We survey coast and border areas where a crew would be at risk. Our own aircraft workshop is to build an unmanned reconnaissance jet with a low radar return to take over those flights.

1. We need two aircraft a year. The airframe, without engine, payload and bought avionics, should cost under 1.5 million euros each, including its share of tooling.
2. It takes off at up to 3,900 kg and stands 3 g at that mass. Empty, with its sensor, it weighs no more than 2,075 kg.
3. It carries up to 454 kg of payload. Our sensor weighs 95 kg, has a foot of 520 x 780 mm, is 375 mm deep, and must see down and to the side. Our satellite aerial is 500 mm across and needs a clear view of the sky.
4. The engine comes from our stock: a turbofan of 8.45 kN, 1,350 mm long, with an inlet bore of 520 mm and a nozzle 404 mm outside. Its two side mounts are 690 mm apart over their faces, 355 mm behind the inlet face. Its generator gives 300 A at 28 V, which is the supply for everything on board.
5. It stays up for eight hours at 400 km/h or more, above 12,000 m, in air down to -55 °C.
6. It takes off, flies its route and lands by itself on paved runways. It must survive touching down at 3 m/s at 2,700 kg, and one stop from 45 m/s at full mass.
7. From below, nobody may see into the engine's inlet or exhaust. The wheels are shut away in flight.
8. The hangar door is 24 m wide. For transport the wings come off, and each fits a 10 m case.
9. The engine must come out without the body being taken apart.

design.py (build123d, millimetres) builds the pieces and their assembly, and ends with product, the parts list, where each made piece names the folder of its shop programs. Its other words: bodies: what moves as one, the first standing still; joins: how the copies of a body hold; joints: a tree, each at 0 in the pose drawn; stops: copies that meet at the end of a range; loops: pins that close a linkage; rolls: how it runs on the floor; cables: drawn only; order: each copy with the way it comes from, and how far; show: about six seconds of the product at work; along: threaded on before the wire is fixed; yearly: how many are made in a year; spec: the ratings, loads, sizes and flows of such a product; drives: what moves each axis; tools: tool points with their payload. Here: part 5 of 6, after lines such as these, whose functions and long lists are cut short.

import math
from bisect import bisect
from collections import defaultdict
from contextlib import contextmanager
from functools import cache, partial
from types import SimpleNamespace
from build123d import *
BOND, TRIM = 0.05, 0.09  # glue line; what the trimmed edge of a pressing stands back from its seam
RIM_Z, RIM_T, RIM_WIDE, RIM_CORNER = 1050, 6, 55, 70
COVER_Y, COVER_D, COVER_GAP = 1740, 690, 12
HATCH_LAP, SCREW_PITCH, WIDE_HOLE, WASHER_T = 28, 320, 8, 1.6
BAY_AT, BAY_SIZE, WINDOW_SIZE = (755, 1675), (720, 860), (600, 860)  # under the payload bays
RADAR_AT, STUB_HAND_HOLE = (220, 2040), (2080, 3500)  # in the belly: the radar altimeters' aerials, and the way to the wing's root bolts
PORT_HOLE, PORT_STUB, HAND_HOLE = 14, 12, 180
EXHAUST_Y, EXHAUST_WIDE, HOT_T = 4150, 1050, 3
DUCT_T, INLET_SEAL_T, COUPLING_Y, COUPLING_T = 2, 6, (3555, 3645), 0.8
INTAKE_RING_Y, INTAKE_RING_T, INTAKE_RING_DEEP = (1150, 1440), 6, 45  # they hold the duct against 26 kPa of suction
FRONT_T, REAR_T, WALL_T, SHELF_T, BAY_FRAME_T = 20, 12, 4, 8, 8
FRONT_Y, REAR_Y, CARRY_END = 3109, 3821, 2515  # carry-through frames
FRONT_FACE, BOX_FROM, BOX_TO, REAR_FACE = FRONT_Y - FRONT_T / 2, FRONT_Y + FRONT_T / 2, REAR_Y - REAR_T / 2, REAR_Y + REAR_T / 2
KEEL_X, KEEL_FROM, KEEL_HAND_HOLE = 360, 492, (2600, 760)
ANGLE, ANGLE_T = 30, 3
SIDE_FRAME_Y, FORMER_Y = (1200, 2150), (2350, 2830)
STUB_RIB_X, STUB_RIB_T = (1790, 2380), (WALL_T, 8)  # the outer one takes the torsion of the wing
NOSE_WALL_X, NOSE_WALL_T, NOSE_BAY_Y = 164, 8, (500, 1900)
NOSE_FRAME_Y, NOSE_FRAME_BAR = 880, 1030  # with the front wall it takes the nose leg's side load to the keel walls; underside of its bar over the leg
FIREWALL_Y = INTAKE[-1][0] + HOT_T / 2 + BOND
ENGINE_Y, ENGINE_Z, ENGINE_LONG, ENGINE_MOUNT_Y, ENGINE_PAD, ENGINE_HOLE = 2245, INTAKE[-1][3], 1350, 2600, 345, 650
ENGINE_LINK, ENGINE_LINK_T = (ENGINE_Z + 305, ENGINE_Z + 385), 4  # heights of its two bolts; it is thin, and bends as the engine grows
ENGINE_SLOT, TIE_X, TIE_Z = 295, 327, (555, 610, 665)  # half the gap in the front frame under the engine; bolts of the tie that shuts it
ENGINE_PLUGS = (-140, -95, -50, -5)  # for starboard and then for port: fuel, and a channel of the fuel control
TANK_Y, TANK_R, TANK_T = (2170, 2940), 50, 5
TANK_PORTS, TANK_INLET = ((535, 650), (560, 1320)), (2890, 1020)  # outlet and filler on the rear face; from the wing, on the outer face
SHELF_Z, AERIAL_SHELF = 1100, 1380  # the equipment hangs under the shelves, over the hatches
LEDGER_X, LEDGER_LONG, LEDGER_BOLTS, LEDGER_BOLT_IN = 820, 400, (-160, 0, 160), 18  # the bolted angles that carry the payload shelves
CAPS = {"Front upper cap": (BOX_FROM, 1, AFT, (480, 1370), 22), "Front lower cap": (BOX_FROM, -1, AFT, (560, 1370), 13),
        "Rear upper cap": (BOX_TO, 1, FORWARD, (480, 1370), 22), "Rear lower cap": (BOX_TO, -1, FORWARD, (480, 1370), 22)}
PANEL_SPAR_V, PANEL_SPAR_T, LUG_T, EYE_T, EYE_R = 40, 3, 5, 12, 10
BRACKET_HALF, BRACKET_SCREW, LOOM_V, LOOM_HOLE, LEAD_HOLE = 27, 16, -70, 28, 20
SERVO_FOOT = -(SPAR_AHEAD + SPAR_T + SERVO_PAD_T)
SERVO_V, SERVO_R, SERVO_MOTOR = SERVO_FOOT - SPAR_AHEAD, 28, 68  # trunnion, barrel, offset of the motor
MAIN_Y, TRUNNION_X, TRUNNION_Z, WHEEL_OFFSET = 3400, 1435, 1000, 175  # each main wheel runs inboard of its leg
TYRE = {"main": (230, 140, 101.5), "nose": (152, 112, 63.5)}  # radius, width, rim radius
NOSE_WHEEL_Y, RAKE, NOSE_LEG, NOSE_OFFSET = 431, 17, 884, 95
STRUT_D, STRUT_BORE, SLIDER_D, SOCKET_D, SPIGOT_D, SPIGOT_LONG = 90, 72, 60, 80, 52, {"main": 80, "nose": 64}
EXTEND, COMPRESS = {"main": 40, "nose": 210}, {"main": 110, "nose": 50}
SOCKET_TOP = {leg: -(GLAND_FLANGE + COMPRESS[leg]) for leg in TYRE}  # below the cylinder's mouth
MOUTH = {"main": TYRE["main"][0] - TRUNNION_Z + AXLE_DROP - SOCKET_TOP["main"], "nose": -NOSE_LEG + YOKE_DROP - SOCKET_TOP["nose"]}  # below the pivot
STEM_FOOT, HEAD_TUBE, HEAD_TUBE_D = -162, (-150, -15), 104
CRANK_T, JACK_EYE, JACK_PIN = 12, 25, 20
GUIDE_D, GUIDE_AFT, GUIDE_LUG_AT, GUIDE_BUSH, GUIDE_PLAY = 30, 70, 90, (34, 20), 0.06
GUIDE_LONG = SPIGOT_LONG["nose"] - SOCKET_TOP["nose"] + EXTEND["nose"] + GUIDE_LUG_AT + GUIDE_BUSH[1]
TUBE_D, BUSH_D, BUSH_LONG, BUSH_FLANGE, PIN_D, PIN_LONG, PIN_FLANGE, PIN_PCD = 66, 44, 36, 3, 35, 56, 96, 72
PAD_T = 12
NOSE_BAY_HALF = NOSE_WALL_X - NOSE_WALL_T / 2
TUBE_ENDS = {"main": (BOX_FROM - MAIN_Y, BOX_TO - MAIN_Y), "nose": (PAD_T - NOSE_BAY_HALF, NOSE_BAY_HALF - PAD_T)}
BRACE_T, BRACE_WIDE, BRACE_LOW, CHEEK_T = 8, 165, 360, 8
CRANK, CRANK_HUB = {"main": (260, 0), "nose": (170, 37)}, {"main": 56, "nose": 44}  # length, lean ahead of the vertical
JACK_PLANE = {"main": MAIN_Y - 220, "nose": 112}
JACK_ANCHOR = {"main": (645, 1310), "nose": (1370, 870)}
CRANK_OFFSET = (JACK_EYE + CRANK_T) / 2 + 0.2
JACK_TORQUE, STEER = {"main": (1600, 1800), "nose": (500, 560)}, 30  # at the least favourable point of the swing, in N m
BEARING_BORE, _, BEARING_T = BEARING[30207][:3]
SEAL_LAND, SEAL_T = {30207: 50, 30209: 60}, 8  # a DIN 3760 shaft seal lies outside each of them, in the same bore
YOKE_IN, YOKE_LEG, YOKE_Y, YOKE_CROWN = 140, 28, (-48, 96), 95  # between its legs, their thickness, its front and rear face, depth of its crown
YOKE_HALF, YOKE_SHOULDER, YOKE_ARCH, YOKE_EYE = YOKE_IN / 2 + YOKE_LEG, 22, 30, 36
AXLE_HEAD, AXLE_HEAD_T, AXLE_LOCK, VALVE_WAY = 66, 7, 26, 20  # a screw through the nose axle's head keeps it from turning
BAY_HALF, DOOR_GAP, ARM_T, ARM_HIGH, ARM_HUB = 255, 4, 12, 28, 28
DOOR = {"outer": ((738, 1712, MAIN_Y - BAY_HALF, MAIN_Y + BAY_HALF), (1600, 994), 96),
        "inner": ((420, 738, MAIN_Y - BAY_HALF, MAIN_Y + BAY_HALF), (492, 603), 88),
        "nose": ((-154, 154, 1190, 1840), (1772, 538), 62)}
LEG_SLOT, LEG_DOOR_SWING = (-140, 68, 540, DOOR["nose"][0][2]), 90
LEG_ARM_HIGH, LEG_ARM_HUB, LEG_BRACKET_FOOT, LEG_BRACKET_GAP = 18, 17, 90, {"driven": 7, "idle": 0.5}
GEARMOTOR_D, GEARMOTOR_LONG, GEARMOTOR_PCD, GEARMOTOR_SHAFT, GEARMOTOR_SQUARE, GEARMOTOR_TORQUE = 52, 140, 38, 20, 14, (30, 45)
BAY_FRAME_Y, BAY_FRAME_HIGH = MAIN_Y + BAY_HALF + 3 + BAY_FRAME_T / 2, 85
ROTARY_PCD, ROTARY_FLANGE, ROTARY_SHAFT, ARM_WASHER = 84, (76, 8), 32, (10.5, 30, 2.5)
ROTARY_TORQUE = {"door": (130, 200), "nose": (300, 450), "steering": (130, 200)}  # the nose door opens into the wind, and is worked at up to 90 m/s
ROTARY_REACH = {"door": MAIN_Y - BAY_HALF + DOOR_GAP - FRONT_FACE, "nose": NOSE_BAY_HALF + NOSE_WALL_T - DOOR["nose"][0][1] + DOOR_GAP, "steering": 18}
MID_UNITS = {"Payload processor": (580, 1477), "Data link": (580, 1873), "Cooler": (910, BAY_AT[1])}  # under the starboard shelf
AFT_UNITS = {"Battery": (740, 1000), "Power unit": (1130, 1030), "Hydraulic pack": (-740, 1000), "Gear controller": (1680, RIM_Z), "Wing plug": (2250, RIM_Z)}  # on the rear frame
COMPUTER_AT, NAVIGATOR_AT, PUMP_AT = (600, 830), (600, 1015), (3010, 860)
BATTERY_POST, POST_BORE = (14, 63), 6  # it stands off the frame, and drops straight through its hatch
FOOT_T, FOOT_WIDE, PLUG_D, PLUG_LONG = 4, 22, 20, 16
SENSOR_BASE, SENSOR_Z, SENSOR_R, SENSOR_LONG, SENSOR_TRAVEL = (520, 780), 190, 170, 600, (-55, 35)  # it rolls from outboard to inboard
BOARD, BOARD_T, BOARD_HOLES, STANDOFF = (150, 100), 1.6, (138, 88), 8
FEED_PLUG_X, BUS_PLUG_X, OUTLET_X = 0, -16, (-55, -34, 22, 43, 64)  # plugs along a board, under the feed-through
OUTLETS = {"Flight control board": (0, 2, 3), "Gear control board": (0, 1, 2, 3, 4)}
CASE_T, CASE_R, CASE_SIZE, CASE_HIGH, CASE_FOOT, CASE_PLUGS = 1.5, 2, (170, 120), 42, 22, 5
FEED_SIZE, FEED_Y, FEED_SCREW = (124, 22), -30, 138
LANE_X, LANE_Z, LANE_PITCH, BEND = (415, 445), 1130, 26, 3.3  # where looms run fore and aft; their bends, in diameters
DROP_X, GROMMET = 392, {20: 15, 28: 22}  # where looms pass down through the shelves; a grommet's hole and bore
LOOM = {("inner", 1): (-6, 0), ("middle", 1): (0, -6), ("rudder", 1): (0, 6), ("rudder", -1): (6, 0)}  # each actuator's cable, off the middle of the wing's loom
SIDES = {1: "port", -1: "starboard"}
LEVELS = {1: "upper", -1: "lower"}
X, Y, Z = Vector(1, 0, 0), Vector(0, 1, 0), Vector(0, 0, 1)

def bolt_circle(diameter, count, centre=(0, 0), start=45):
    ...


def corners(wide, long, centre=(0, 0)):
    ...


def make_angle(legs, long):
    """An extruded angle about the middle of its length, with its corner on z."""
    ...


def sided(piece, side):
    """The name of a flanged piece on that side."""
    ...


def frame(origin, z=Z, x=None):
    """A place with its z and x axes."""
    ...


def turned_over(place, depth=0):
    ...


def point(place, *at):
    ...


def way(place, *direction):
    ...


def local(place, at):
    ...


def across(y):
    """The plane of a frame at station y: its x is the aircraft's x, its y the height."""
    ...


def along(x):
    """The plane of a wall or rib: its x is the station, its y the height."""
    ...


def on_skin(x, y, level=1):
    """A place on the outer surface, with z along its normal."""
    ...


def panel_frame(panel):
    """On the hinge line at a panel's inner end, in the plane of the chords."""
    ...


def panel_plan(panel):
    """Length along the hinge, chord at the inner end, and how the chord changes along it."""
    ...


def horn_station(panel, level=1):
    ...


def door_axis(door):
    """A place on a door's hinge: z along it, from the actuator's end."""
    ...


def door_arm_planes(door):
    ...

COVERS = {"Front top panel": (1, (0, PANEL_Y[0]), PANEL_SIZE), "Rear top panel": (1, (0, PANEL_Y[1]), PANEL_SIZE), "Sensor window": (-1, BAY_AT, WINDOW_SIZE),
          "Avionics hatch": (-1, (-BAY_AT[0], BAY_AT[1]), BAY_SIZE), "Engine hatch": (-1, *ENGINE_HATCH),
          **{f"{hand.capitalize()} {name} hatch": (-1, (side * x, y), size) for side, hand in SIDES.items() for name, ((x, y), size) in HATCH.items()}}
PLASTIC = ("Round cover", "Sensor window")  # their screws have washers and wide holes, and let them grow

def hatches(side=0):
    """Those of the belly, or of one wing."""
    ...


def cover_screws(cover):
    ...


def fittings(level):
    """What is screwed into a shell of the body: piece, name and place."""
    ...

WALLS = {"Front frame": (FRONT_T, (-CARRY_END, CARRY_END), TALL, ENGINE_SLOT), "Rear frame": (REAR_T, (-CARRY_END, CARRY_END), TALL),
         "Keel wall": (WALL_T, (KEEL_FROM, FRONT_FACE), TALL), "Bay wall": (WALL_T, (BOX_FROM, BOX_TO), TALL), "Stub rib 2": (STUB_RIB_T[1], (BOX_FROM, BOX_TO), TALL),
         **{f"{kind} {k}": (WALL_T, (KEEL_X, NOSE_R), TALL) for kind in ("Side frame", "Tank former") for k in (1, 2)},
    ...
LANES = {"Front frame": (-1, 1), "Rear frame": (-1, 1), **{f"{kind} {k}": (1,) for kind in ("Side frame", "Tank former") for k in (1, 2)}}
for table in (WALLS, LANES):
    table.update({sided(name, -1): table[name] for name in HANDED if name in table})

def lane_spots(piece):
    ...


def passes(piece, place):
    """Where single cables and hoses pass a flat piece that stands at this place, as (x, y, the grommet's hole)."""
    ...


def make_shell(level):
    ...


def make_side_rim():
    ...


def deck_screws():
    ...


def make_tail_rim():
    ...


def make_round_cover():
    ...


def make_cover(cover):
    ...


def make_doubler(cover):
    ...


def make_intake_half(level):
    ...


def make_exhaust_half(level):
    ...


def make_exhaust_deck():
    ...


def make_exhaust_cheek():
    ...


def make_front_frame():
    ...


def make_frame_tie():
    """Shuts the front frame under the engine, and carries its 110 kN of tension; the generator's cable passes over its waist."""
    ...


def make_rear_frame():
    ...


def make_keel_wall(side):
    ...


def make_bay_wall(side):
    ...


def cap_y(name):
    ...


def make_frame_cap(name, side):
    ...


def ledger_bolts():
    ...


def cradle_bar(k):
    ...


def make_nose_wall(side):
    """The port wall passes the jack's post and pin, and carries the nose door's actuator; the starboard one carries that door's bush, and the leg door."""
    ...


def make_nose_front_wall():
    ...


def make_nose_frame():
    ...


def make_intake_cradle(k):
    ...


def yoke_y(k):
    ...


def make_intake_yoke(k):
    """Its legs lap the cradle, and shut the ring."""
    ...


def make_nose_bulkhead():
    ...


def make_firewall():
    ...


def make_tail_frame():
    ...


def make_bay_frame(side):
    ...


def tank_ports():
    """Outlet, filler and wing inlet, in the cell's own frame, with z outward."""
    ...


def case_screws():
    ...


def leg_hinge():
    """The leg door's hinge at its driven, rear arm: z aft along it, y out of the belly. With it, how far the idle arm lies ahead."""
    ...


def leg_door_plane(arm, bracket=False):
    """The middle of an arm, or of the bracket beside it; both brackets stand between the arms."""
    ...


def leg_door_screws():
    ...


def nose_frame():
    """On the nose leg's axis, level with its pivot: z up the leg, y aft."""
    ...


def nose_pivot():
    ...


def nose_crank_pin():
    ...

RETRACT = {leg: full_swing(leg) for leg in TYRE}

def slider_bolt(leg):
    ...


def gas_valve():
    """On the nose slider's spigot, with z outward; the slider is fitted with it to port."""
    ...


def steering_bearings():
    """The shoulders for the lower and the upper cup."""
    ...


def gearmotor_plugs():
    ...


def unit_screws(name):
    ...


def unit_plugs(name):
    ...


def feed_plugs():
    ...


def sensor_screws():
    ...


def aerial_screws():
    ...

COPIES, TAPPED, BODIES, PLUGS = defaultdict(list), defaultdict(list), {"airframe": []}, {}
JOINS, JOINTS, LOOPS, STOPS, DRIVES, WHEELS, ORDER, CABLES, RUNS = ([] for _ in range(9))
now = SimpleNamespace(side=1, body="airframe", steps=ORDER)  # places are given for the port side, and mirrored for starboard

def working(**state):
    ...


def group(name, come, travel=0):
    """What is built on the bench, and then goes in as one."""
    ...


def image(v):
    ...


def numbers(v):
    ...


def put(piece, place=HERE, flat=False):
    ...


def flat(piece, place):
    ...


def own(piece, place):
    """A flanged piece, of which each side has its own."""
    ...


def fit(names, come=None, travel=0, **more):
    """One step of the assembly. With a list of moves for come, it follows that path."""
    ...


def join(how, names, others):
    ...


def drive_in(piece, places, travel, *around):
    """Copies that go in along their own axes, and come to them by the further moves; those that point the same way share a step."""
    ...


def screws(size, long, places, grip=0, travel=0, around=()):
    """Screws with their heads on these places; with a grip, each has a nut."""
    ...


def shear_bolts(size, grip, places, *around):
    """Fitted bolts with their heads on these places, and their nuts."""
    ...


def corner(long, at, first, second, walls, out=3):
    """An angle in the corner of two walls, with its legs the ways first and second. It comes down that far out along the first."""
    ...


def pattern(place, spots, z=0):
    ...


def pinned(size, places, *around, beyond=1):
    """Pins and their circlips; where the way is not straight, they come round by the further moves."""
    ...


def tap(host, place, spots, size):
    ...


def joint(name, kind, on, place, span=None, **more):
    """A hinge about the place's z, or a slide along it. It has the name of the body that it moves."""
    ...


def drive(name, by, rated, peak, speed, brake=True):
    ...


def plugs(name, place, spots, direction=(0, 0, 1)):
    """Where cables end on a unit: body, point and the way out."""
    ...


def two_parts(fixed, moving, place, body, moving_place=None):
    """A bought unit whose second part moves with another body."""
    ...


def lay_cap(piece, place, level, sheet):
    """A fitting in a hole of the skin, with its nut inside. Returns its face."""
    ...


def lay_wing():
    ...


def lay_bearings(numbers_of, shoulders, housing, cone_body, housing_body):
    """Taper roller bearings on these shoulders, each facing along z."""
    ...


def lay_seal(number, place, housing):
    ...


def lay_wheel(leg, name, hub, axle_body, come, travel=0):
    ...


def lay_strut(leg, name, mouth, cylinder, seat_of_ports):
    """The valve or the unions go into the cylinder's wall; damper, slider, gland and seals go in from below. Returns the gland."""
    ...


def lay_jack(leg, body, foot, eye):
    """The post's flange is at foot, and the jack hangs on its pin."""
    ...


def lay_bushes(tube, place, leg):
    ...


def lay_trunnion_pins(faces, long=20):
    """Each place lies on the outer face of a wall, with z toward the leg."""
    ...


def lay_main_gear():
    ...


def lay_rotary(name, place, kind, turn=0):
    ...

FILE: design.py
def lay_nose_gear(walls):
    leg, steering, strut = "nose leg", "nose steering", "nose strut"
    axis, (y, z), (anchor_y, anchor_z) = nose_frame(), nose_pivot(), JACK_ANCHOR["nose"]
    mouth, up, inner = axis * Pos(0, 0, MOUTH["nose"]), way(axis, 0, 0, 1), NOSE_BAY_HALF
    eye = Vector(JACK_PLANE["nose"], *nose_crank_pin())
    for side, wall in walls.items():
        join("glue", fit([put("Pin pad", along(side * (inner - PAD_T / 2)) * Pos(y, z))], X * -side, 20), wall)
    lay_jack("nose", leg, frame((KEEL_X + WALL_T / 2 + PAD_T, anchor_y, anchor_z), -X, Y), eye)
    with working(body=leg), group(leg, up, 900):
        head = fit([put("Head tube", axis)])
        cheeks = [fit([flat("Cheek", axis * along(k * (HEAD_TUBE_D / 2 + 0.1 + CHEEK_T / 2)))], X * k, 20)[0] for k in (-1, 1)]
        start = frame((TUBE_ENDS["nose"][0] + BUSH_FLANGE + 0.2, y, z), X, Y)
        tube = fit([put("Nose trunnion tube", start)], X, 220)
        cranks = [fit([flat("Nose crank", along(eye.X + k * CRANK_OFFSET) * Pos(y, z) * Rot(0, 0, -CRANK["nose"][1]))], X, 70)[0] for k in (-1, 1)]
        join("weld", cheeks, head)
        join("weld", cheeks + cranks, tube)
        lay_bushes(tube, start, "nose")
        lower, upper = steering_bearings()
        lay_bearings((30209, 30207), [turned_over(axis, -lower), axis * Pos(0, 0, upper)], head * 2, steering, leg)
        lay_seal(30209, turned_over(axis, -HEAD_TUBE[0] - SEAL_T), head[0])
        with working(body=steering):
            with group(steering, -up, 140):
                ports_aft, guide = mouth * Rot(0, 0, -90), mouth * Pos(0, GUIDE_AFT, GUIDE_LUG_AT)
                cylinder = fit([put("Nose cylinder", ports_aft)])
                join("weld", fit([put("Steering stem", axis)], up, 20) + (lug := fit([put("Guide lug", guide)], way(axis, 0, 1, 0), 20)), cylinder)
                join("press", drive_in("Guide bush", [guide * Pos(0, 0, -GUIDE_BUSH[1] / 2)], GUIDE_BUSH[1] + 2), lug)
                gland = lay_strut("nose", strut, mouth, cylinder, ports_aft)
            drive_in("Axle nut", [axis * Pos(0, 0, upper + BEARING_T)], 40)
        pair, heads = lay_rotary(steering, turned_over(axis, -HEAD_TUBE[1]), "steering")
        screws(6, 20, heads)
    lay_trunnion_pins([frame((side * (inner + NOSE_WALL_T), y, z), X * -side, Y) for side in SIDES], 25)
    with working(body=leg):
        pinned(20, [frame(eye + X * (CRANK_OFFSET + CRANK_T / 2), X, Y)], beyond=70)
    join("snap", drive_in("Blanking plug", [frame((NOSE_WALL_X, *nose_crank_pin()), X)], 15), walls[1])
    joint(leg, "hinge", "airframe", frame((0, y, z), X), (0, RETRACT["nose"]), after={"nose door": DOOR["nose"][2]})
    joint(steering, "hinge", leg, axis, (-STEER, STEER))
    drive(steering, pair, *ROTARY_TORQUE["steering"], 20)
    crown = mouth * Pos(0, 0, SOCKET_TOP["nose"])
    with working(body=strut):
        with group(strut + " foot", -up, GUIDE_LONG):
            yoke = fit([put("Nose yoke", crown)])
            drive_in("Guide rod", [crown * Pos(0, GUIDE_AFT, -SPIGOT_LONG["nose"])], SPIGOT_LONG["nose"] + 2)
        screws(12, 140, [mouth * frame((0, YOKE_Y[1], slider_bolt("nose")), Y)])
        drive_in("Charging valve", [mouth * Rot(0, 0, 90) * gas_valve()], YOKE_HALF)
    STOPS.append({"joint": strut, "at": COMPRESS["nose"], "between": yoke + gland})
    hub = frame((0, NOSE_WHEEL_Y, TYRE["nose"][0]), X, Y)
    lay_wheel("nose", "nose wheel", hub, strut, -Y, 300)
    axle = frame(hub.position, -X, up)
    with working(body=strut):
        fit([put("Nose axle", axle)], X, 2 * YOKE_HALF + 25)
        screws(5, 16, [turned_over(axle * Pos(AXLE_LOCK, 0), YOKE_HALF + AXLE_HEAD_T)])
        drive_in("Axle nut", [axle * Pos(0, 0, YOKE_HALF)], 20)


def lay_leg_door():
    name, (hinge, _) = "nose leg door", leg_hinge()
    opened, aft, out = hinge * Rot(0, 0, LEG_DOOR_SWING) * hinge.inverse(), way(hinge, 0, 0, 1), way(hinge, 0, 1, 0)
    driven, idle = (leg_door_plane(arm, True) for arm in LEG_BRACKET_GAP)
    face = driven * Pos(0, 0, -ARM_T / 2)
    with group(name, [X * 22, out * 200]):
        with working(body=name):
            panel = fit([put("Leg door", opened)])
            join("glue", fit([put(f"Leg door {arm} arm", opened * leg_door_plane(arm)) for arm in LEG_BRACKET_GAP], X, 20), panel)
        with group(name + " drive", -aft, ARM_T + 2):
            fit([put("Leg door driven bracket", driven)])
            pair = fit(two_parts("Leg door actuator case", "Leg door actuator shaft", face, name, face * Rot(0, 0, LEG_DOOR_SWING)), -aft, 40)
            screws(5, 20, pattern(face, bolt_circle(GEARMOTOR_PCD, 4), ARM_T))
        with group(name + " pivot", aft, 10):
            bracket = fit([put("Leg door idle bracket", idle)])
            join("press", drive_in("Hinge bush", [idle * Pos(0, 0, -EYE_T / 2)], EYE_T + 1), bracket)
        with working(body=name):
            drive_in("Shoulder screw", [leg_door_plane("idle") * Pos(0, 0, ARM_T / 2)], 34)
    screws(6, 25, leg_door_screws())
    plugs(name, face, gearmotor_plugs(), (0, 0, -1))
    joint(name, "hinge", "airframe", turned_over(hinge), (0, LEG_DOOR_SWING), after={"nose door": DOOR["nose"][2], "nose leg": RETRACT["nose"]})
    drive(name, pair, *GEARMOTOR_TORQUE, 45)


def lay_door(door):
    hand, nose = SIDES[now.side], door == "nose"
    name, title = ("nose door", "Nose") if nose else (f"{hand} {door} door", door.capitalize())
    hinge, swing, kind = door_axis(door), DOOR[door][2], "nose" if nose else "door"
    drawn = -swing if door == "outer" else 0
    opened = hinge * Rot(0, 0, drawn) * hinge.inverse()
    with working(body=name), group(name, -Z if door != "outer" else [Vector(-60, 0, -120), -Z * 100], 150):
        panel = fit([put("Nose door" if nose else f"{hand.capitalize()} {door} door", opened)])
        arms = [flat(f"{title} door {arm} arm", opened * (along if nose else across)(at)) for arm, at in zip(("driven", "idle"), door_arm_planes(door))]
        join("glue", fit(arms, way(opened, 0, 0, 1), 20), panel)
    span = abs(door_arm_planes(door)[1] - door_arm_planes(door)[0])
    pair, heads = lay_rotary(name, hinge * Pos(0, 0, -ROTARY_REACH[kind]), kind, drawn)
    for head in heads:  # each comes down beside the actuator
        beside = (Y if nose else X) * math.copysign(16, (head.position - hinge.position).dot(Y if nose else X))
        fit([put("Screw M6x16" if nose else "Screw M6x20", head)], [way(head, 0, 0, 1) * 21, beside, Z * 1000])
    with working(body=name):
        drive_in("Large washer M10", [hinge * Pos(0, 0, ARM_T)], 10)
        screws(10, 20, [hinge * Pos(0, 0, ARM_T + ARM_WASHER[2])])
        drive_in("Shoulder screw", [hinge * Pos(0, 0, span + ARM_T)], 34, *[Z * 1000] * nose)
    if door == "outer":
        joint(name, "hinge", "airframe", hinge, (0, swing), after={f"{hand} inner door": DOOR["inner"][2], f"{hand} leg": RETRACT["main"]})
    else:
        joint(name, "hinge", "airframe", turned_over(hinge) if nose else hinge, (0, swing))
    drive(name, pair, *ROTARY_TORQUE[kind], 30)


# ---------------------------------------------------------------- fitting the body

def lay_unit(name, place, host, label=None, travel=30, stand_off=0):
    fit([put(name, place)], *((-Z, 450) if stand_off else (way(place, 0, 0, 1), travel)))
    tap(host, place, unit_screws(name), 5)
    screws(5, 12 + stand_off, pattern(place, unit_screws(name), FOOT_T))
    plugs(label or name, place, unit_plugs(name))


def lay_computer(board, place, host, label, *around):
    """A board on four standoffs, under a cover that carries its plugs."""
    spots, top = corners(*BOARD_HOLES), place * Pos(0, 0, CASE_HIGH)
    tap(host, place, spots, 3)
    tap(host, place, case_screws(), 5)
    drive_in("Standoff", pattern(place, spots), 10)
    drive_in(board, [place * Pos(0, 0, STANDOFF)], 10)
    screws(3, 6, pattern(place, spots, STANDOFF + BOARD_T), travel=20, around=around)
    feed = top * Pos(0, FEED_Y, CASE_T)
    with group(label, way(place, 0, 0, 1), CASE_HIGH + 5):
        fit([put("Computer cover", top)])
        drive_in("Feed-through", [feed], 12)
        screws(3, 10, pattern(feed, [(k * FEED_SCREW / 2, 0) for k in (-1, 1)], 3), 3 + CASE_T)
    screws(5, 10, pattern(place, case_screws(), CASE_T))
    plugs(label, feed, sorted(feed_plugs(), key=lambda spot: abs(point(feed, *spot).X)))
    row = [FEED_PLUG_X, BUS_PLUG_X, *(OUTLET_X[slot] for slot in OUTLETS[board])]
    plugs(label + " inside", feed, [(min(x, FEED_SIZE[0] / 2 - 4), 0, -8) for x in row], (0, 0, -1))
    plugs(label + " board", place, [(x, FEED_Y, STANDOFF + BOARD_T) for x in row])


def on_rear_frame(x, z):
    return frame((x, REAR_FACE, z), Y, X)

def under_shelf(x, y):
    return frame((x, y, SHELF_Z - SHELF_T / 2), -Z, X)


def lay_cover(cover):
    level = COVERS[cover][0] if cover in COVERS else 1
    fit([put(cover)], Z * level, 20)
    places = [on_skin(x, y, level) for x, y in cover_screws(cover)]
    if cover in PLASTIC:
        drive_in("Heavy washer M4", [place * Pos(0, 0, BOND) for place in places], 3)
        drive_in("Button screw", [place * Pos(0, 0, BOND + WASHER_T) for place in places], 13)
    else:
        drive_in("Flush screw", [place * Pos(0, 0, 0.23) for place in places], 12)


def lay_grommets():
    """One for each opening that cables or hoses pass; it goes in on the bench, before the wall does."""
    for piece, (thickness, *_) in WALLS.items():
        for copy, place in enumerate(COPIES[piece], 1):
            wall, found = f"{piece}-{copy}", passes(piece, place)
            if not found and piece not in LANES:
                continue
            steps = [{"put": [wall]}]
            with working(steps=steps):
                join("snap", drive_in(f"Loom grommet {thickness}", pattern(place, lane_spots(piece)), thickness + 8), [wall])
                for x, y, hole in found:
                    join("snap", drive_in(f"Grommet {hole}x{thickness}", [place * Pos(x, y)], thickness + 8), [wall])
            within, k = next((listed, k) for listed in step_lists(ORDER) for k, step in enumerate(listed) if wall in step.get("put", ()))
            within[k]["put"][within[k]["put"].index(wall)] = "@" + wall.lower()
            within.insert(k, {"group": wall.lower(), "steps": steps})


def step_lists(steps):
    yield steps
    for step in steps:
        yield from step_lists(step.get("steps", ()))


def lay_fittings(level, shell):
    for piece, label, place in fittings(level):
        plugs(label, lay_cap(piece, place, level, shell), [(0, 0, -16 - PORT_STUB if piece == "Air data port" else -38)], (0, 0, -1))


def lay_hot_walls(keels, shell, doubler):
    """Firewall, exhaust duct and deck. Returns the firewall, the duct, and what else reaches the upper shell."""
    with group("firewall", Z, 1100):
        firewall = fit([put("Firewall", across(FIREWALL_Y))])
        join("glue", fit([put("Inlet seal", across(FIREWALL_Y + HOT_T / 2 + INLET_SEAL_T / 2) * Pos(0, ENGINE_Z))], Y, 10), firewall)
    with group("exhaust", [Y * 290, Z * 600]):
        duct = fit([put("Lower exhaust half")]) + fit([put("Upper exhaust half")], Z, 50)
    tail = fit([put("Tail frame", across(EXHAUST_Y - HOT_T / 2))], Z, 450)
    top = Pos(0, 0, RIM_Z + RIM_T / 2 + BOND + HOT_T)
    deck = fit([put("Exhaust deck", top * Pos(0, 0, -HOT_T / 2))], Z, 20)
    drive_in("Deck screw", pattern(top, deck_screws()), 12)
    cheeks = fit([put("Exhaust cheek", along(side * (EXHAUST_WIDE + HOT_T) / 2)) for side in SIDES], Z, 150)
    join("weld", duct[:1], duct[1:])
    join("weld", duct + deck + cheeks, tail)
    join("weld", cheeks, deck)
    join("glue", firewall, keels[1] + keels[-1] + doubler)
    for side, keel in keels.items():
        with working(side=side):
            corner(600, (KEEL_X - WALL_T / 2, FIREWALL_Y - HOT_T / 2, ENGINE_Z - 30), -X, -Y, keel + firewall)
    join("glue", tail, shell)
    return firewall, duct, tail + cheeks


def lay_engine(keels, duct):
    """It is hoisted through its hatch. The pins of its mounts are reached through the keel walls' hand holes, and its link through the rear top panel."""
    for side, keel in keels.items():
        join("glue", fit([put("Pin pad", along(side * (KEEL_X - WALL_T / 2 - PAD_T / 2)) * Pos(ENGINE_MOUNT_Y, ENGINE_Z))], X * -side, 20), keel)
        with working(side=side):
            hand_hole = frame((KEEL_X - WALL_T / 2, *KEEL_HAND_HOLE), -X, Y)
            drive_in("Hand hole", [hand_hole], 40, Z * 1000)
            drive_in("Hand hole nut", [turned_over(hand_hole, WALL_T)], 20)
    place = frame((0, ENGINE_Y, ENGINE_Z), Y, X)
    pair = fit(two_parts("Engine case", "Engine spool", place, "engine spool"), [Y * 1.5, -Z * 1100])
    lay_trunnion_pins([frame((side * (KEEL_X + WALL_T / 2), ENGINE_MOUNT_Y, ENGINE_Z), X * -side, Y) for side in SIDES])
    fit([put("Engine link", across(FRONT_FACE - ENGINE_LINK_T / 2) * Pos(0, ENGINE_LINK[0]))], Z, 250)
    screws(10, 40, [frame((0, FRONT_FACE - ENGINE_LINK_T, ENGINE_LINK[1]), -Y, X)], ENGINE_LINK_T + FRONT_T)
    lug = frame((0, FRONT_FACE - ENGINE_LINK_T - EYE_T, ENGINE_LINK[0]), -Y, X)
    screws(10, 30, [lug])
    drive_in("Nut M10", [turned_over(lug, ENGINE_LINK_T + EYE_T)], FRONT_T + 30, Z * 500)
    join("clamp", fit([put("Exhaust coupling", frame((0, 0, ENGINE_Z), Y, X))], in_place="opened"), pair[:1] + duct)
    swing = {"at": [KEEL_X - WALL_T, BOX_FROM + FRONT_T, 0], "axis": [0, 0, 1], "angle": -38}  # it passes the hatch askew
    fit([put("Frame tie", across(BOX_FROM + FRONT_T / 2))], [-X * 68, -Z * 400], turn=swing)
    for side in SIDES:
        with working(side=side):
            shear_bolts(20, 2 * FRONT_T, [frame((TIE_X, FRONT_FACE, z), -Y, X) for z in TIE_Z], -X * 100, -Z * 400)
    joint("engine spool", "hinge", "airframe", place)
    drive("engine spool", pair, 700, 760, 103000, False)  # the fan, at 17,200 rpm
    plugs("Engine", place, [(x, 355, 560 + PLUG_LONG) for x in ENGINE_PLUGS] + [(90, 355, 750 + PLUG_LONG)])


def lay_nose_well(keels, shell):
    """The box that carries the nose leg. Returns its side walls, what the intake lies on, and its front wall."""
    bulkhead = fit([put("Nose bulkhead", across(NOSE_BAY_Y[1] + BOND + WALL_T / 2))], Z, 1100)
    walls = {side: fit([put(sided("Nose wall", side), along(side * NOSE_WALL_X))], Z, 700) for side in SIDES}
    front = fit([put("Nose front wall", across(NOSE_BAY_Y[0] - BOND - NOSE_WALL_T / 2))], Z, 400)
    middle = fit([put("Nose frame", across(NOSE_FRAME_Y))], Z, 700)
    join("glue", bulkhead + front + middle, keels[1] + keels[-1] + walls[1] + walls[-1] + shell)
    join("glue", walls[1] + walls[-1], shell)
    well, keel, behind_frame = NOSE_WALL_X + NOSE_WALL_T / 2, KEEL_X - WALL_T / 2, NOSE_FRAME_Y + NOSE_WALL_T / 2
    for side in SIDES:
        with working(side=side):
            for y, z, cross in ((NOSE_BAY_Y[0] - BOND, 1010, front), (behind_frame, 880, middle)):
                corner(200, (well, y, z), X, Y, walls[side] + cross)
                corner(200, (keel, y, z), -X, Y, keels[side] + cross)
            corner(200, (well, NOSE_BAY_Y[1] + BOND, 720), X, -Y, walls[side] + bulkhead)
            corner(200, (keel, NOSE_BAY_Y[1] + BOND + WALL_T, 760), -X, Y, keels[side] + bulkhead)
    return walls, bulkhead + middle, front


def lay_intake(keels, walls, beds, firewall):
    """Two halves and a lip, welded, in the cradles; the yokes close the rings. Returns the lip."""
    cradles = fit([put(f"Intake cradle {k + 1}", across(y)) for k, y in enumerate(INTAKE_RING_Y)], Z, 600)
    join("glue", cradles, keels[1] + keels[-1] + walls[1] + walls[-1])
    for k, cradle in enumerate(cradles):
        y, bar = INTAKE_RING_Y[k] + INTAKE_RING_T / 2, cradle_bar(k)
        for side in SIDES:
            with working(side=side):
                corner(100, (NOSE_WALL_X + NOSE_WALL_T / 2, y, bar + 20), X, Y, walls[side] + [cradle])
                corner(100, (KEEL_X - WALL_T / 2, y, bar + 60), -X, Y, keels[side] + [cradle], 50)
    with group("intake", Z, 800):
        lower, upper = fit([put("Lower intake half")]), fit([put("Upper intake half")], Z, 300)
        lip = fit([put("Intake lip")], Z, 50)
    join("weld", lower + lip, upper)
    join("weld", lip, lower)
    join("glue", lower + upper, firewall)
    join("glue", lower, beds + cradles)
    for k, cradle in enumerate(cradles):
        join("glue", fit([put(f"Intake yoke {k + 1}", across(yoke_y(k)))], Z, 400), upper + [cradle] + keels[1] + keels[-1])
    return lip


def lay_side_frame(k, come):
    """It gets the shelves' ledgers on the bench. Returns the frame, and the ledgers from front to back."""
    y, toward, under_shelves = SIDE_FRAME_Y[k], Y * (1 - 2 * k), SHELF_Z - SHELF_T / 2 - BOND
    ledge = lambda x, out: frame(Vector(x, y, under_shelves) + out * (WALL_T / 2), -Z.cross(out), -Z)
    with group(f"{SIDES[now.side]} side frame {k + 1} with ledgers", come, 1000):
        wall = fit([own(f"Side frame {k + 1}", across(y))])
        ledgers = fit([flat("Corner angle 200", ledge(KEEL_X + 160, -toward))], -toward, 10) if not k else []
        ledgers += fit([flat("Shelf ledger", ledge(LEDGER_X, toward))], toward, 10)
        join("glue", ledgers, wall)
        screws(5, 16, [frame(Vector(x, y, z) + toward * (WALL_T / 2 + ANGLE_T), toward, X) for x, z in ledger_bolts()], WALL_T + ANGLE_T)
    return wall, ledgers


def lay_pump():
    pump = frame((KEEL_X + WALL_T / 2, *PUMP_AT), X, Z)
    drive_in("Boost pump", [pump], 30)
    screws(5, 16, pattern(pump, unit_screws("Boost pump"), FOOT_T), travel=110, around=[Z * 1000])
    drive_in("Nut M5", [turned_over(place, WALL_T) for place in pattern(pump, unit_screws("Boost pump"))], 100, Z * 1000)
    plugs(f"{SIDES[now.side]} pump", pump, unit_plugs("Boost pump"))


def lay_side_bays(keel, shell):
    """Fuel cell, frames and shelves outboard of a keel wall. Returns what reaches the upper shell, and the two shelves."""
    hand, outside = SIDES[now.side], lambda y, z: (KEEL_X + WALL_T / 2, y + WALL_T / 2, z)
    with group(f"{hand} fuel cell", Z, 1100):
        tank = fit([put(f"{hand.capitalize()} fuel cell", across(TANK_Y[1]))])
        formers = [fit([own(f"Tank former {k + 1}", across(y))], Y * (2 * k - 1), 200)[0] for k, y in enumerate(FORMER_Y)]
        unions = [across(TANK_Y[1]) * port for port in tank_ports()]
        join("glue", drive_in("Tank union", unions, 12), tank)
        for y, former in zip(FORMER_Y, formers):
            join("glue", fit([flat("Cell bedding", across(y))], in_place="poured"), tank + [former])
    PLUGS[f"{hand} tank"] = [("airframe", image(point(union, 0, 0, 25)), image(way(union, 0, 0, 1))) for union in unions]
    for y, former in zip(FORMER_Y, formers):
        corner(600, outside(y, 1000), X, Y, keel + [former])
    (first, (fore, front)), (second, (back,)) = lay_side_frame(0, Z), lay_side_frame(1, [Z * 5, -Y * 45, Z * 1000])  # the second one's flanges pass round the cell
    frames = first + second
    corner(200, outside(SIDE_FRAME_Y[0], 780), X, Y, keel + first)
    corner(600, outside(SIDE_FRAME_Y[1], 1000), X, Y, keel + second)
    beside = [corner(200, (KEEL_X + WALL_T / 2, y, SHELF_Z - SHELF_T / 2 - BOND), X, -Z, keel) for y in (NAVIGATOR_AT[1] + 35, BAY_AT[1])]
    shelves = fit([flat("Fore shelf", Pos(0, 0, SHELF_Z))], [Z, -Y * 45, Z * 500]) + fit([flat("Sensor shelf" if now.side > 0 else "Avionics shelf", Pos(0, 0, SHELF_Z))], Z, 500)
    join("glue", shelves[:1], [fore] + beside[0])
    join("glue", shelves[1:], [front, back] + beside[1])
    corner(200, outside(SIDE_FRAME_Y[0], 1220), X, Y, keel + first)
    join("glue", frames + formers + shelves, keel)
    join("glue", frames + formers, shell)
    join("glue", shelves[:1], frames[:1])
    join("glue", shelves[1:], frames)
    return frames + formers, shelves


def lay_equipment(fore, mid):
    """It comes up through the hatches of the closed body."""
    hand, seat_of_computer = SIDES[now.side], under_shelf(now.side * COMPUTER_AT[0], COMPUTER_AT[1])
    with working(side=1):  # the two computers are alike, not mirrored
        lay_computer("Flight control board", seat_of_computer, fore, f"{hand} computer")
    lay_unit("Navigator", under_shelf(*NAVIGATOR_AT), fore, f"{hand} navigator", 450)
    if now.side > 0:
        base = under_shelf(*BAY_AT)
        roll = frame(point(base, 0, 0, SENSOR_Z), Y)
        pair = fit(two_parts("Sensor cradle", "Sensor barrel", base, "sensor", Pos(roll.position)), -Z, 650)
        tap(mid, base, sensor_screws(), 5)
        screws(5, 12, pattern(base, sensor_screws(), FOOT_T))
        joint("sensor", "hinge", "airframe", roll, SENSOR_TRAVEL)
        drive("sensor", pair, 40, 60, 30)
        plugs("Sensor", base, [(0, SENSOR_LONG / 2 + 35, SENSOR_Z + 80 + PLUG_LONG)])
    else:
        for name, at in MID_UNITS.items():
            lay_unit(name, under_shelf(*at), mid, travel=650)


def lay_aircraft():
    shell = fit([put("Lower shell")])
    doublers = fit([put(f"{name} doubler") for name in hatches()], Z, 20)
    join("glue", doublers, shell)
    lay_fittings(-1, shell)
    rims = fit([put("Tail rim", Pos(0, 0, RIM_Z))], Z, 20)
    front, rear = fit([put("Front frame", across(FRONT_Y)), put("Rear frame", across(REAR_Y))], Z, 700)
    keels, shelves, standing, caps = {}, {}, [front, rear], {1: [], -1: []}
    for side in SIDES:
        with working(side=side):
            rims += fit([flat("Side rim", Pos(0, 0, RIM_Z))], Z, 20)
            keel, *walls = fit([own("Keel wall", along(KEEL_X)), own("Bay wall", along(KEEL_X)), *[own(f"Stub rib {k + 1}", along(x)) for k, x in enumerate(STUB_RIB_X)]], Z, 1100)
            join("glue", fit([own("Bay frame", across(BAY_FRAME_Y))], Z, 700), walls[:2] + shell)
            join("glue", [keel, *walls], [front])
            join("glue", walls, [rear])
            corner(600, (KEEL_X - WALL_T / 2, FRONT_FACE, 1060), -X, -Y, [keel, front])
            for y, into, cross in ((BOX_FROM, Y, front), (BOX_TO, -Y, rear)):
                corner(600, (KEEL_X + WALL_T / 2, y, 960), X, into, [walls[0], cross])
                for x, thickness, rib in zip(STUB_RIB_X, STUB_RIB_T, walls[1:]):
                    corner(100, (x - thickness / 2, y, RIM_Z), -X, into, [rib, cross])
            for name, (face, level, *_) in sorted(CAPS.items(), key=lambda cap: cap[1][1]):
                caps[level] += fit([own(name, across(cap_y(name)))], Z, 900)
                join("glue", caps[level][-1:], [front if face == BOX_FROM else rear])
            lay_pump()
            keels[side] = [keel]
            standing += [keel, *walls]
    join("glue", standing + rims + caps[-1], shell)
    firewall, duct, tail = lay_hot_walls(keels, shell, [doublers[hatches().index("Engine hatch")]])
    lay_engine(keels, duct)
    nose_walls, beds, nose_front = lay_nose_well(keels, shell)
    lay_leg_door()
    lay_nose_gear(nose_walls)
    join("glue", drive_in("Pivot bush", [frame((-NOSE_BAY_HALF, *DOOR["nose"][1]), X)], 10), nose_walls[-1])
    lay_door("nose")
    lip = lay_intake(keels, nose_walls, beds, firewall)
    ledgers = []
    for side, keel in keels.items():
        with working(side=side):
            ledgers += [corner(200, (KEEL_X - WALL_T / 2, COVER_Y + k * 180, AERIAL_SHELF - SHELF_T / 2 - BOND), -X, -Z, keel)[0] for k in (-1, 1)]
    shelf, = fit([put("Aerial shelf", Pos(0, 0, AERIAL_SHELF))], Z, 200)
    join("glue", [shelf], keels[1] + keels[-1] + ledgers)
    dish = Pos(0, COVER_Y, AERIAL_SHELF + SHELF_T / 2)
    pair = fit(two_parts("Satellite aerial", "Satellite aerial head", dish, "satellite aerial"), Z, 30)
    joint("satellite aerial", "hinge", "airframe", dish)  # it turns to the satellite's bearing; its rows steer the beam's elevation by phase
    drive("satellite aerial", pair, 4, 8, 60)
    tap(shelf, dish, aerial_screws(), 5)
    screws(5, 12, pattern(dish, aerial_screws(), FOOT_T))
    plugs("Satellite aerial", dish, [(0, 250, 15)], (0, 1, 0))
    for name in ("Power unit", "Hydraulic pack"):
        lay_unit(name, on_rear_frame(*AFT_UNITS[name]), rear)
    for side, hand in SIDES.items():
        x, z = AFT_UNITS["Gear controller"]
        lay_computer("Gear control board", on_rear_frame(side * x, z), rear, f"{hand} gear controller", Z * 600)
        with working(side=side):
            lay_unit("Wing plug", on_rear_frame(*AFT_UNITS["Wing plug"]), rear, f"{hand} wing plug")
            lay_main_gear()
            lay_door("inner")
            lay_door("outer")
            frames, shelves[side] = lay_side_bays(keels[side], shell)
            standing += frames
            lay_wing()
    with group("upper shell", Z, 600):
        top = fit([put("Upper shell")])
        join("glue", fit([put(f"{name} doubler") for name in ("Round", "Panel", "Vent")], -Z, 30), top)
        lay_fittings(1, top)
    join("glue", standing + rims + caps[1] + firewall + tail + nose_front + lip, top)
    for side in SIDES:
        with working(side=side):
            lay_equipment(*shelves[side])
    battery, feet = on_rear_frame(*AFT_UNITS["Battery"]), unit_screws("Battery")
    drive_in("Battery post", pattern(battery, feet), 70, -Z * 700)
    lay_unit("Battery", battery * Pos(0, 0, BATTERY_POST[1]), rear, stand_off=BATTERY_POST[1])
    for cover in ("Round cover", *COVERS):
        lay_cover(cover)


# ---------------------------------------------------------------- cables and hoses

WIRE, HOSE = "orange plastic", "black rubber"


def cable(diameter, finish, start, *route):
    """From plug to plug round rounded corners. A corner is a point on the airframe, or a body and a point."""
    marks = [start[:2], *[(mark[0], image(mark[1])) if len(tuple(mark)) == 2 else ("airframe", image(mark)) for mark in route[:-1]], route[-1][:2]]
    through = [(*start[:2], start[2])]
    for (_, before), (body, corner), (_, after) in zip(marks, marks[1:], marks[2:]):
        come, go = (corner - before).normalized(), (after - corner).normalized()
        lead = max(BEND * diameter * math.tan(math.radians(come.get_angle(go) / 2)), diameter)
        through += [(body, corner - come * lead, come), (body, corner + go * lead, go)]
    through.append((*route[-1][:2], -route[-1][2]))
    RUNS.append((diameter, [at for _, at in marks]))
    CABLES.append({"d": diameter, "finish": finish, "through": [[body, numbers(at), numbers(direction)] for body, at, direction in through]})


def off(plug, lead):
    return plug[0], image(plug[1] + plug[2] * lead)


def below(plug, z):
    return off(plug, plug[1].Z - z)


def drop(side, column, row, y, z):
    """From a lane across to the keel wall's side, and down through the shelf to that height."""
    return [(side * LANE_X[column], y + 150, LANE_Z + row * LANE_PITCH), (side * DROP_X, y + 70, LANE_Z + row * LANE_PITCH + 20),
            (side * DROP_X, y, LANE_Z + row * LANE_PITCH + 20), (side * DROP_X, y, z)]


def lane(side, column, row, start, end):
    return [(side * LANE_X[column], y, LANE_Z + row * LANE_PITCH) for y in (start, end)]


def behind(plug, k):
    """From a plug on the rear frame, aft and then inboard to the side of the exhaust."""
    at, y = plug[1], REAR_Y + 229 + 12 * k
    return [(at.X, y, at.Z), (math.copysign(560, at.X), y, at.Z)]


def under(side, k, x=440):
    """Across the aircraft under the exhaust, from this side to the other."""
    return [(sign * out, REAR_Y + 60 + 22 * (k % 3), 780 + 22 * (k // 3)) for sign, out in ((side, 440), (-side, x))]


def forward(plug, k, crossing_k, side, column, row, end):
    """From a plug on the rear frame into a lane, and along it to a station."""
    if side * plug[1].X > 0:
        return behind(plug, k) + lane(side, column, row, REAR_Y + 60, end)
    over = under(-side, crossing_k, LANE_X[column])
    return behind(plug, k) + over + lane(side, column, row, over[0][1], end)


def lay_side_cables():
    hand = SIDES[now.side]
    computer, navigator, pump, tank, outlets, gear = (PLUGS[f"{hand} {unit}"] for unit in ("computer", "navigator", "pump", "tank", "wing plug", "gear controller"))
    (aerial,), (radar,), (filler,) = (PLUGS[f"{hand} {fitting}"] for fitting in ("GPS aerial", "radar", "filler"))
    (feed, control), y, high = PLUGS["Engine"][1 + now.side:][:2], PUMP_AT[0], LANE_Z + 2 * LANE_PITCH
    cable(8, WIRE, computer[1], below(computer[1], 975), *drop(1, 0, 1, 840, 975)[::-1], (LANE_X[0], y, LANE_Z + LANE_PITCH), (490, y, 1060), off(pump[2], 42), pump[2])
    cable(8, WIRE, computer[2], below(computer[2], 955), *drop(1, 0, 2, 800, 955)[::-1], (LANE_X[0], 2940, high), (325, 2940, high), (325, 2940, 580),
          (image(control[1]).X, 2900, 580), off(control, 79), control)
    cable(8, WIRE, computer[4], below(computer[4], 905), below(navigator[3], 905), navigator[3])
    cable(5, WIRE, aerial, off(aerial, 30), (750, 950, 1150), (750, 950, 920), below(navigator[4], 920), navigator[4])
    cable(5, WIRE, radar, off(radar, 100), (420, RADAR_AT[1], 640), (420, 1300, 700), (420, 1100, 760), below(navigator[0], 860), navigator[0])
    for name, plug, corners_of_way in (("upper", navigator[1], [(500, 520, 1010), (558, 800, 880)]), ("lower", navigator[2], [(575, 520, 990), (586, 800, 880)]),
                                       ("side", navigator[5], [(900, 950, 900)])):
        port, = PLUGS[f"{hand} {name} air port"]
        cable(5, HOSE, port, off(port, 25), *corners_of_way, below(plug, 880), plug)
    (wing,), bay = PLUGS[f"{hand} wing tank"], (BOX_FROM + 75, TANK_INLET[1] - 20)
    cable(20, HOSE, wing, off(wing, 60), (2560, *bay), (1870, *bay), (1870, 3010, bay[1]), (1870, *TANK_INLET), tank[2])
    cable(20, HOSE, filler, off(filler, 80), (410, 3040, 1390), off(tank[1], 75), tank[1])
    cable(20, HOSE, tank[0], off(tank[0], 82), off(pump[1], 112), pump[1])
    cable(12, HOSE, pump[0], off(pump[0], 47), (495, y + 45, 715), (image(feed[1]).X, y + 45, 715), off(feed, 80), feed)
    outer, inner = PLUGS[f"{hand} outer door"], PLUGS[f"{hand} inner door"]
    cable(8, WIRE, gear[4], off(gear[4], 40), (1830, image(gear[4][1]).Y + 40, 1085), (1830, 2963, 1085), off(outer[1], 40), outer[1])
    cable(8, WIRE, outer[0], off(outer[0], 46), (1200, 2975, 920), off(inner[1], 40), inner[1])
    for outlet, ((panel, level), (v, w)) in zip(outlets[:0:-1], LOOM.items()):
        body = f"{hand} {LEVELS[level]} leaf" if panel == "rudder" else f"{hand} {panel} elevon"
        u, on = horn_station(panel, level) + SERVO_MOTOR, lambda name, at: point(panel_frame(name), at, LOOM_V + v, w)
        joint_of_bays = [] if panel == "inner" else [on("inner", panel_plan("inner")[0] + 15)]
        plug, = PLUGS[body]
        cable(6, WIRE, outlet, off(outlet, 30 + (AFT_UNITS["Wing plug"][0] + 56 - abs(outlet[1].X)) / 3), on("inner", -30), *joint_of_bays, on(panel, u),
              point(panel_frame(panel), u, SERVO_FOOT - 8, 0), off(plug, 30), plug)


def lay_nose_cables(pack, port, starboard):
    """To the nose door from the port gear controller, and to the leg door and on to the steering from the starboard one; the hoses of the jack and of the strut."""
    door, steering, (jack,) = PLUGS["nose door"][1], PLUGS["nose steering"][0], PLUGS["nose leg"]
    cable(8, WIRE, port, *forward(port, 2, 0, 1, 1, 0, 2080), (315, 2080, LANE_Z), (315, 2080, 560), off(door, 35), door)
    (come, go), inward = PLUGS["nose leg door"], way(leg_hinge()[0], 0, -1, 0)
    over, back = off(come, 30)[1] + inward * 90, off(go, 55)[1] + inward * 125  # both pass above the door's heel
    cable(8, WIRE, starboard, *forward(starboard, 2, 0, -1, 1, 1, 1110), (-320, 1110, LANE_Z + LANE_PITCH), (-320, over.Y, over.Z), over, off(come, 30), come)
    cable(8, WIRE, go, off(go, 55), back, (-250, back.Y, back.Z), (-250, 940, 1010), (-250, 830, 1010), (-240, 660, 990),
          (-100, 660, 990), ("nose leg", (-100, 719, 1096)), off(steering, 30), steering)
    _, (_, y, z) = off(jack, 66)
    cable(12, HOSE, pack[3], *forward(pack[3], 5, 7, 1, 1, 1, y), (315, y, LANE_Z + LANE_PITCH), (315, y, z), off(jack, 66), jack)
    on_leg = lambda *spot: ("nose leg", point(nose_frame(), *spot))
    for k, elbow in enumerate(PLUGS["nose strut"]):
        x, y, z = 40 * k - 20, 1070 - 30 * k, LANE_Z + (4 + k) * LANE_PITCH
        rise = -local(nose_frame(), elbow[1]).Z - 135
        cable(8, HOSE, pack[8 + k], *forward(pack[8 + k], 1 - k, 0, -1, 0, 4 + k, y), (-300 - 35 * k, y, z), (-300 - 35 * k, y, 985 - 25 * k), (x, y, 985 - 25 * k),
              (x, NOSE_FRAME_Y, 985), on_leg(x, NOSE_OFFSET + 50, -70), off(elbow, rise), elbow)


def lay_cables():
    power, pack, engine, processor, link = (PLUGS[unit] for unit in ("Power unit", "Hydraulic pack", "Engine", "Payload processor", "Data link"))
    (battery,), (cooler,), (sensor,), (dish,), (blade,) = (PLUGS[unit] for unit in ("Battery", "Cooler", "Sensor", "Satellite aerial", "Blade aerial"))
    (port, starboard), wings = [PLUGS[f"{hand} gear controller"] for hand in SIDES.values()], [PLUGS[f"{hand} wing plug"][0] for hand in SIDES.values()]
    cable(14, WIRE, battery, off(battery, 58), (900, 4078, 975), off(power[0], 50), power[0])
    cable(14, WIRE, power[1], *behind(power[1], 0), (engine[-1][1].X, REAR_Y + 50, engine[-1][1].Z), engine[-1])
    cable(12, WIRE, power[5], *behind(power[5], 4), *under(1, 2), *behind(pack[1], 7)[::-1], pack[1])
    cable(8, WIRE, power[10], off(power[10], 110), off(port[0], 40), port[0])
    cable(8, WIRE, power[6], *behind(power[6], 5), *under(1, 3), *behind(starboard[0], 0)[::-1], starboard[0])
    cable(8, WIRE, port[1], *behind(port[1], 1), *under(1, 9), *behind(pack[2], 6)[::-1], pack[2])
    cable(8, WIRE, starboard[1], off(starboard[1], 120), off(pack[0], 60), pack[0])
    cable(14, WIRE, power[11], off(power[11], 60), off(wings[0], 75), wings[0])
    cable(14, WIRE, power[7], *behind(power[7], 6), *under(1, 4), (-560, 4134, 1030), (-1300, 4134, RIM_Z), off(wings[1], 75), wings[1])
    cable(12, WIRE, power[4], *forward(power[4], 3, 1, -1, 1, 0, 0)[:-1], *drop(-1, 1, 0, processor[0][1].Y, 830), below(processor[0], 830), processor[0])
    cable(10, WIRE, power[8], *forward(power[8], 7, 8, -1, 1, 3, 0)[:-1], *drop(-1, 1, 3, link[2][1].Y, 770), below(link[2], 770), link[2])
    cable(10, WIRE, processor[1], below(processor[1], 800), below(link[1], 800), link[1])
    cable(10, WIRE, processor[3], below(processor[3], 840), below(cooler, 840), cooler)
    cable(10, WIRE, processor[2], below(processor[2], 780), (-DROP_X, 1300, 780), (-DROP_X, 1300, 1300), (-DROP_X, 1500, 1340), (-DROP_X - 20, 2100, 1340), (DROP_X + 20, 2100, 1340),
          (560, 2110, 1250), (560, 2110, 760), (560, sensor[1].Y, 760), below(sensor, 760), sensor)
    cable(10, WIRE, link[0], below(link[0], 835), (-500, 2110, 835), (-500, 2110, dish[1].Z), (-440, 2050, dish[1].Z), off(dish, 60), dish)
    cable(10, WIRE, link[3], below(link[3], 810), (-LANE_X[1], 2090, 810), *lane(-1, 1, 2, 2090, 3473), (-LANE_X[1], 3473, 1355), off(blade, 58), blade)
    lay_nose_cables(pack, port[2], starboard[2])
    beside_leg = TRUNNION_X - STRUT_D / 2 - 12
    for k, (side, hand) in enumerate(SIDES.items()):
        computer, (jack,), (brake,), leg = PLUGS[f"{hand} computer"][0], PLUGS[f"{hand} leg"], PLUGS[f"{hand} brake"], f"{hand} leg"
        cable(8, WIRE, power[2 + k], *forward(power[2 + k], 1 + k, 0, side, 0, 0, 0)[:-1], *drop(side, 0, 0, 880, 995), below(computer, 995), computer)
        cable(12, HOSE, pack[5 + 2 * k], *forward(pack[5 + 2 * k], 3.5 - 1.5 * k, 5, side, 0, 3, jack[1].Y), off(jack, 75), jack)
        cable(8, HOSE, pack[4 + 2 * k], *forward(pack[4 + 2 * k], 4.3 - 1.5 * k, 6, side, 0, 2, 3740), (side * (beside_leg - 90), 3740, 1090), (side * beside_leg, 3700, 1070),
              *[(leg, (side * beside_leg, MAIN_Y + aft, TRUNNION_Z - down)) for aft, down in ((160, 0), (70, 160), (-30, 260), (-110, 400))], off(brake, 200), brake)
        with working(side=side):
            lay_side_cables()
        for unit in (f"{hand} computer", f"{hand} gear controller"):
            for socket, plug in zip(PLUGS[unit + " inside"], PLUGS[unit + " board"]):
                cable(6, WIRE, socket, plug)


lay_aircraft()
lay_cables()
lay_grommets()


# ---------------------------------------------------------------- the aircraft

def placed(name, piece):
    return [place * piece for place in COPIES[name]]


if __name__ == "__main__":
    assembly = Compound(children=[
        *placed("Upper shell", make_shell(1)),  # Upper shell
        *placed("Lower shell", make_shell(-1)),  # Lower shell
        *placed("Side rim", make_side_rim()),  # Side rim
        *placed("Tail rim", make_tail_rim()),  # Tail rim
        *placed("Round cover", make_round_cover()),  # Round cover
        *placed("Front top panel", make_cover("Front top panel")),  # Front top panel
        *placed("Rear top panel", make_cover("Rear top panel")),  # Rear top panel
        *placed("Sensor window", make_cover("Sensor window")),  # Sensor window
        *placed("Avionics hatch", make_cover("Avionics hatch")),  # Avionics hatch
        *placed("Engine hatch", make_cover("Engine hatch")),  # Engine hatch
        *placed("Port nose hatch", make_cover("Port nose hatch")),  # Port nose hatch
        *placed("Port spar hatch", make_cover("Port spar hatch")),  # Port spar hatch
        *placed("Port tail hatch", make_cover("Port tail hatch")),  # Port tail hatch
        *placed("Port inner wing hatch", make_cover("Port inner wing hatch")),  # Port inner wing hatch
        *placed("Port middle wing hatch", make_cover("Port middle wing hatch")),  # Port middle wing hatch
        *placed("Port outer wing hatch", make_cover("Port outer wing hatch")),  # Port outer wing hatch
        *placed("Starboard nose hatch", make_cover("Starboard nose hatch")),  # Starboard nose hatch
        *placed("Starboard spar hatch", make_cover("Starboard spar hatch")),  # Starboard spar hatch
        *placed("Starboard tail hatch", make_cover("Starboard tail hatch")),  # Starboard tail hatch
        *placed("Starboard inner wing hatch", make_cover("Starboard inner wing hatch")),  # Starboard inner wing hatch
        *placed("Starboard middle wing hatch", make_cover("Starboard middle wing hatch")),  # Starboard middle wing hatch
        *placed("Starboard outer wing hatch", make_cover("Starboard outer wing hatch")),  # Starboard outer wing hatch
        *placed("Round doubler", make_doubler("Round cover")),  # Round doubler
        *placed("Panel doubler", make_doubler("panels")),  # Panel doubler
        *placed("Vent doubler", make_doubler("vents")),  # Vent doubler
        *placed("Sensor window doubler", make_doubler("Sensor window")),  # Sensor window doubler
        *placed("Avionics hatch doubler", make_doubler("Avionics hatch")),  # Avionics hatch doubler
        *placed("Engine hatch doubler", make_doubler("Engine hatch")),  # Engine hatch doubler
        *placed("Port nose hatch doubler", make_doubler("Port nose hatch")),  # Port nose hatch doubler
        *placed("Port spar hatch doubler", make_doubler("Port spar hatch")),  # Port spar hatch doubler
        *placed("Port tail hatch doubler", make_doubler("Port tail hatch")),  # Port tail hatch doubler
        *placed("Port inner wing hatch doubler", make_doubler("Port inner wing hatch")),  # Port inner wing hatch doubler
        *placed("Port middle wing hatch doubler", make_doubler("Port middle wing hatch")),  # Port middle wing hatch doubler
        *placed("Port outer wing hatch doubler", make_doubler("Port outer wing hatch")),  # Port outer wing hatch doubler
        *placed("Starboard nose hatch doubler", make_doubler("Starboard nose hatch")),  # Starboard nose hatch doubler
        *placed("Starboard spar hatch doubler", make_doubler("Starboard spar hatch")),  # Starboard spar hatch doubler
        *placed("Starboard tail hatch doubler", make_doubler("Starboard tail hatch")),  # Starboard tail hatch doubler
        *placed("Starboard inner wing hatch doubler", make_doubler("Starboard inner wing hatch")),  # Starboard inner wing hatch doubler
        *placed("Starboard middle wing hatch doubler", make_doubler("Starboard middle wing hatch")),  # Starboard middle wing hatch doubler
        *placed("Starboard outer wing hatch doubler", make_doubler("Starboard outer wing hatch")),  # Starboard outer wing hatch doubler
        *placed("Upper intake half", make_intake_half(1)),  # Upper intake half
        *placed("Lower intake half", make_intake_half(-1)),  # Lower intake half
        *placed("Intake lip", make_doubler("Intake lip")),  # Intake lip
        *placed("Intake cradle 1", make_intake_cradle(0)),  # Intake cradle 1
        *placed("Intake cradle 2", make_intake_cradle(1)),  # Intake cradle 2
        *placed("Intake yoke 1", make_intake_yoke(0)),  # Intake yoke 1
        *placed("Intake yoke 2", make_intake_yoke(1)),  # Intake yoke 2
        *placed("Upper exhaust half", make_exhaust_half(1)),  # Upper exhaust half
        *placed("Lower exhaust half", make_exhaust_half(-1)),  # Lower exhaust half
        *placed("Exhaust deck", make_exhaust_deck()),  # Exhaust deck
        *placed("Exhaust cheek", make_exhaust_cheek()),  # Exhaust cheek

        *placed("Tail frame", make_tail_frame()),  # Tail frame
        *placed("Firewall", make_firewall()),  # Firewall
        *placed("Front frame", make_front_frame()),  # Front frame
        *placed("Frame tie", make_frame_tie()),  # Frame tie
        *placed("Rear frame", make_rear_frame()),  # Rear frame
        *placed("Keel wall", make_keel_wall(1)),  # Keel wall
        *placed("Starboard keel wall", make_keel_wall(-1)),  # Starboard keel wall
        *placed("Bay wall", make_bay_wall(1)),  # Bay wall
        *placed("Starboard bay wall", make_bay_wall(-1)),  # Starboard bay wall
        *placed("Bay frame", make_bay_frame(1)),  # Bay frame
        *placed("Starboard bay frame", make_bay_frame(-1)),  # Starboard bay frame
        *placed("Nose wall", make_nose_wall(1)),  # Nose wall
        *placed("Starboard nose wall", make_nose_wall(-1)),  # Starboard nose wall
        *placed("Nose bulkhead", make_nose_bulkhead()),  # Nose bulkhead
        *placed("Nose front wall", make_nose_front_wall()),  # Nose front wall
        *placed("Nose frame", make_nose_frame()),  # Nose frame
        *placed("Corner angle 100", make_angle(ANGLE, 100)),  # Corner angle 100
        *placed("Corner angle 200", make_angle(ANGLE, 200)),  # Corner angle 200
        *placed("Corner angle 600", make_angle(ANGLE, 600)),  # Corner angle 600
        *placed("Front upper cap", make_frame_cap("Front upper cap", 1)),  # Front upper cap
        *placed("Starboard front upper cap", make_frame_cap("Front upper cap", -1)),  # Starboard front upper cap
        *placed("Front lower cap", make_frame_cap("Front lower cap", 1)),  # Front lower cap
        *placed("Starboard front lower cap", make_frame_cap("Front lower cap", -1)),  # Starboard front lower cap
        *placed("Rear upper cap", make_frame_cap("Rear upper cap", 1)),  # Rear upper cap
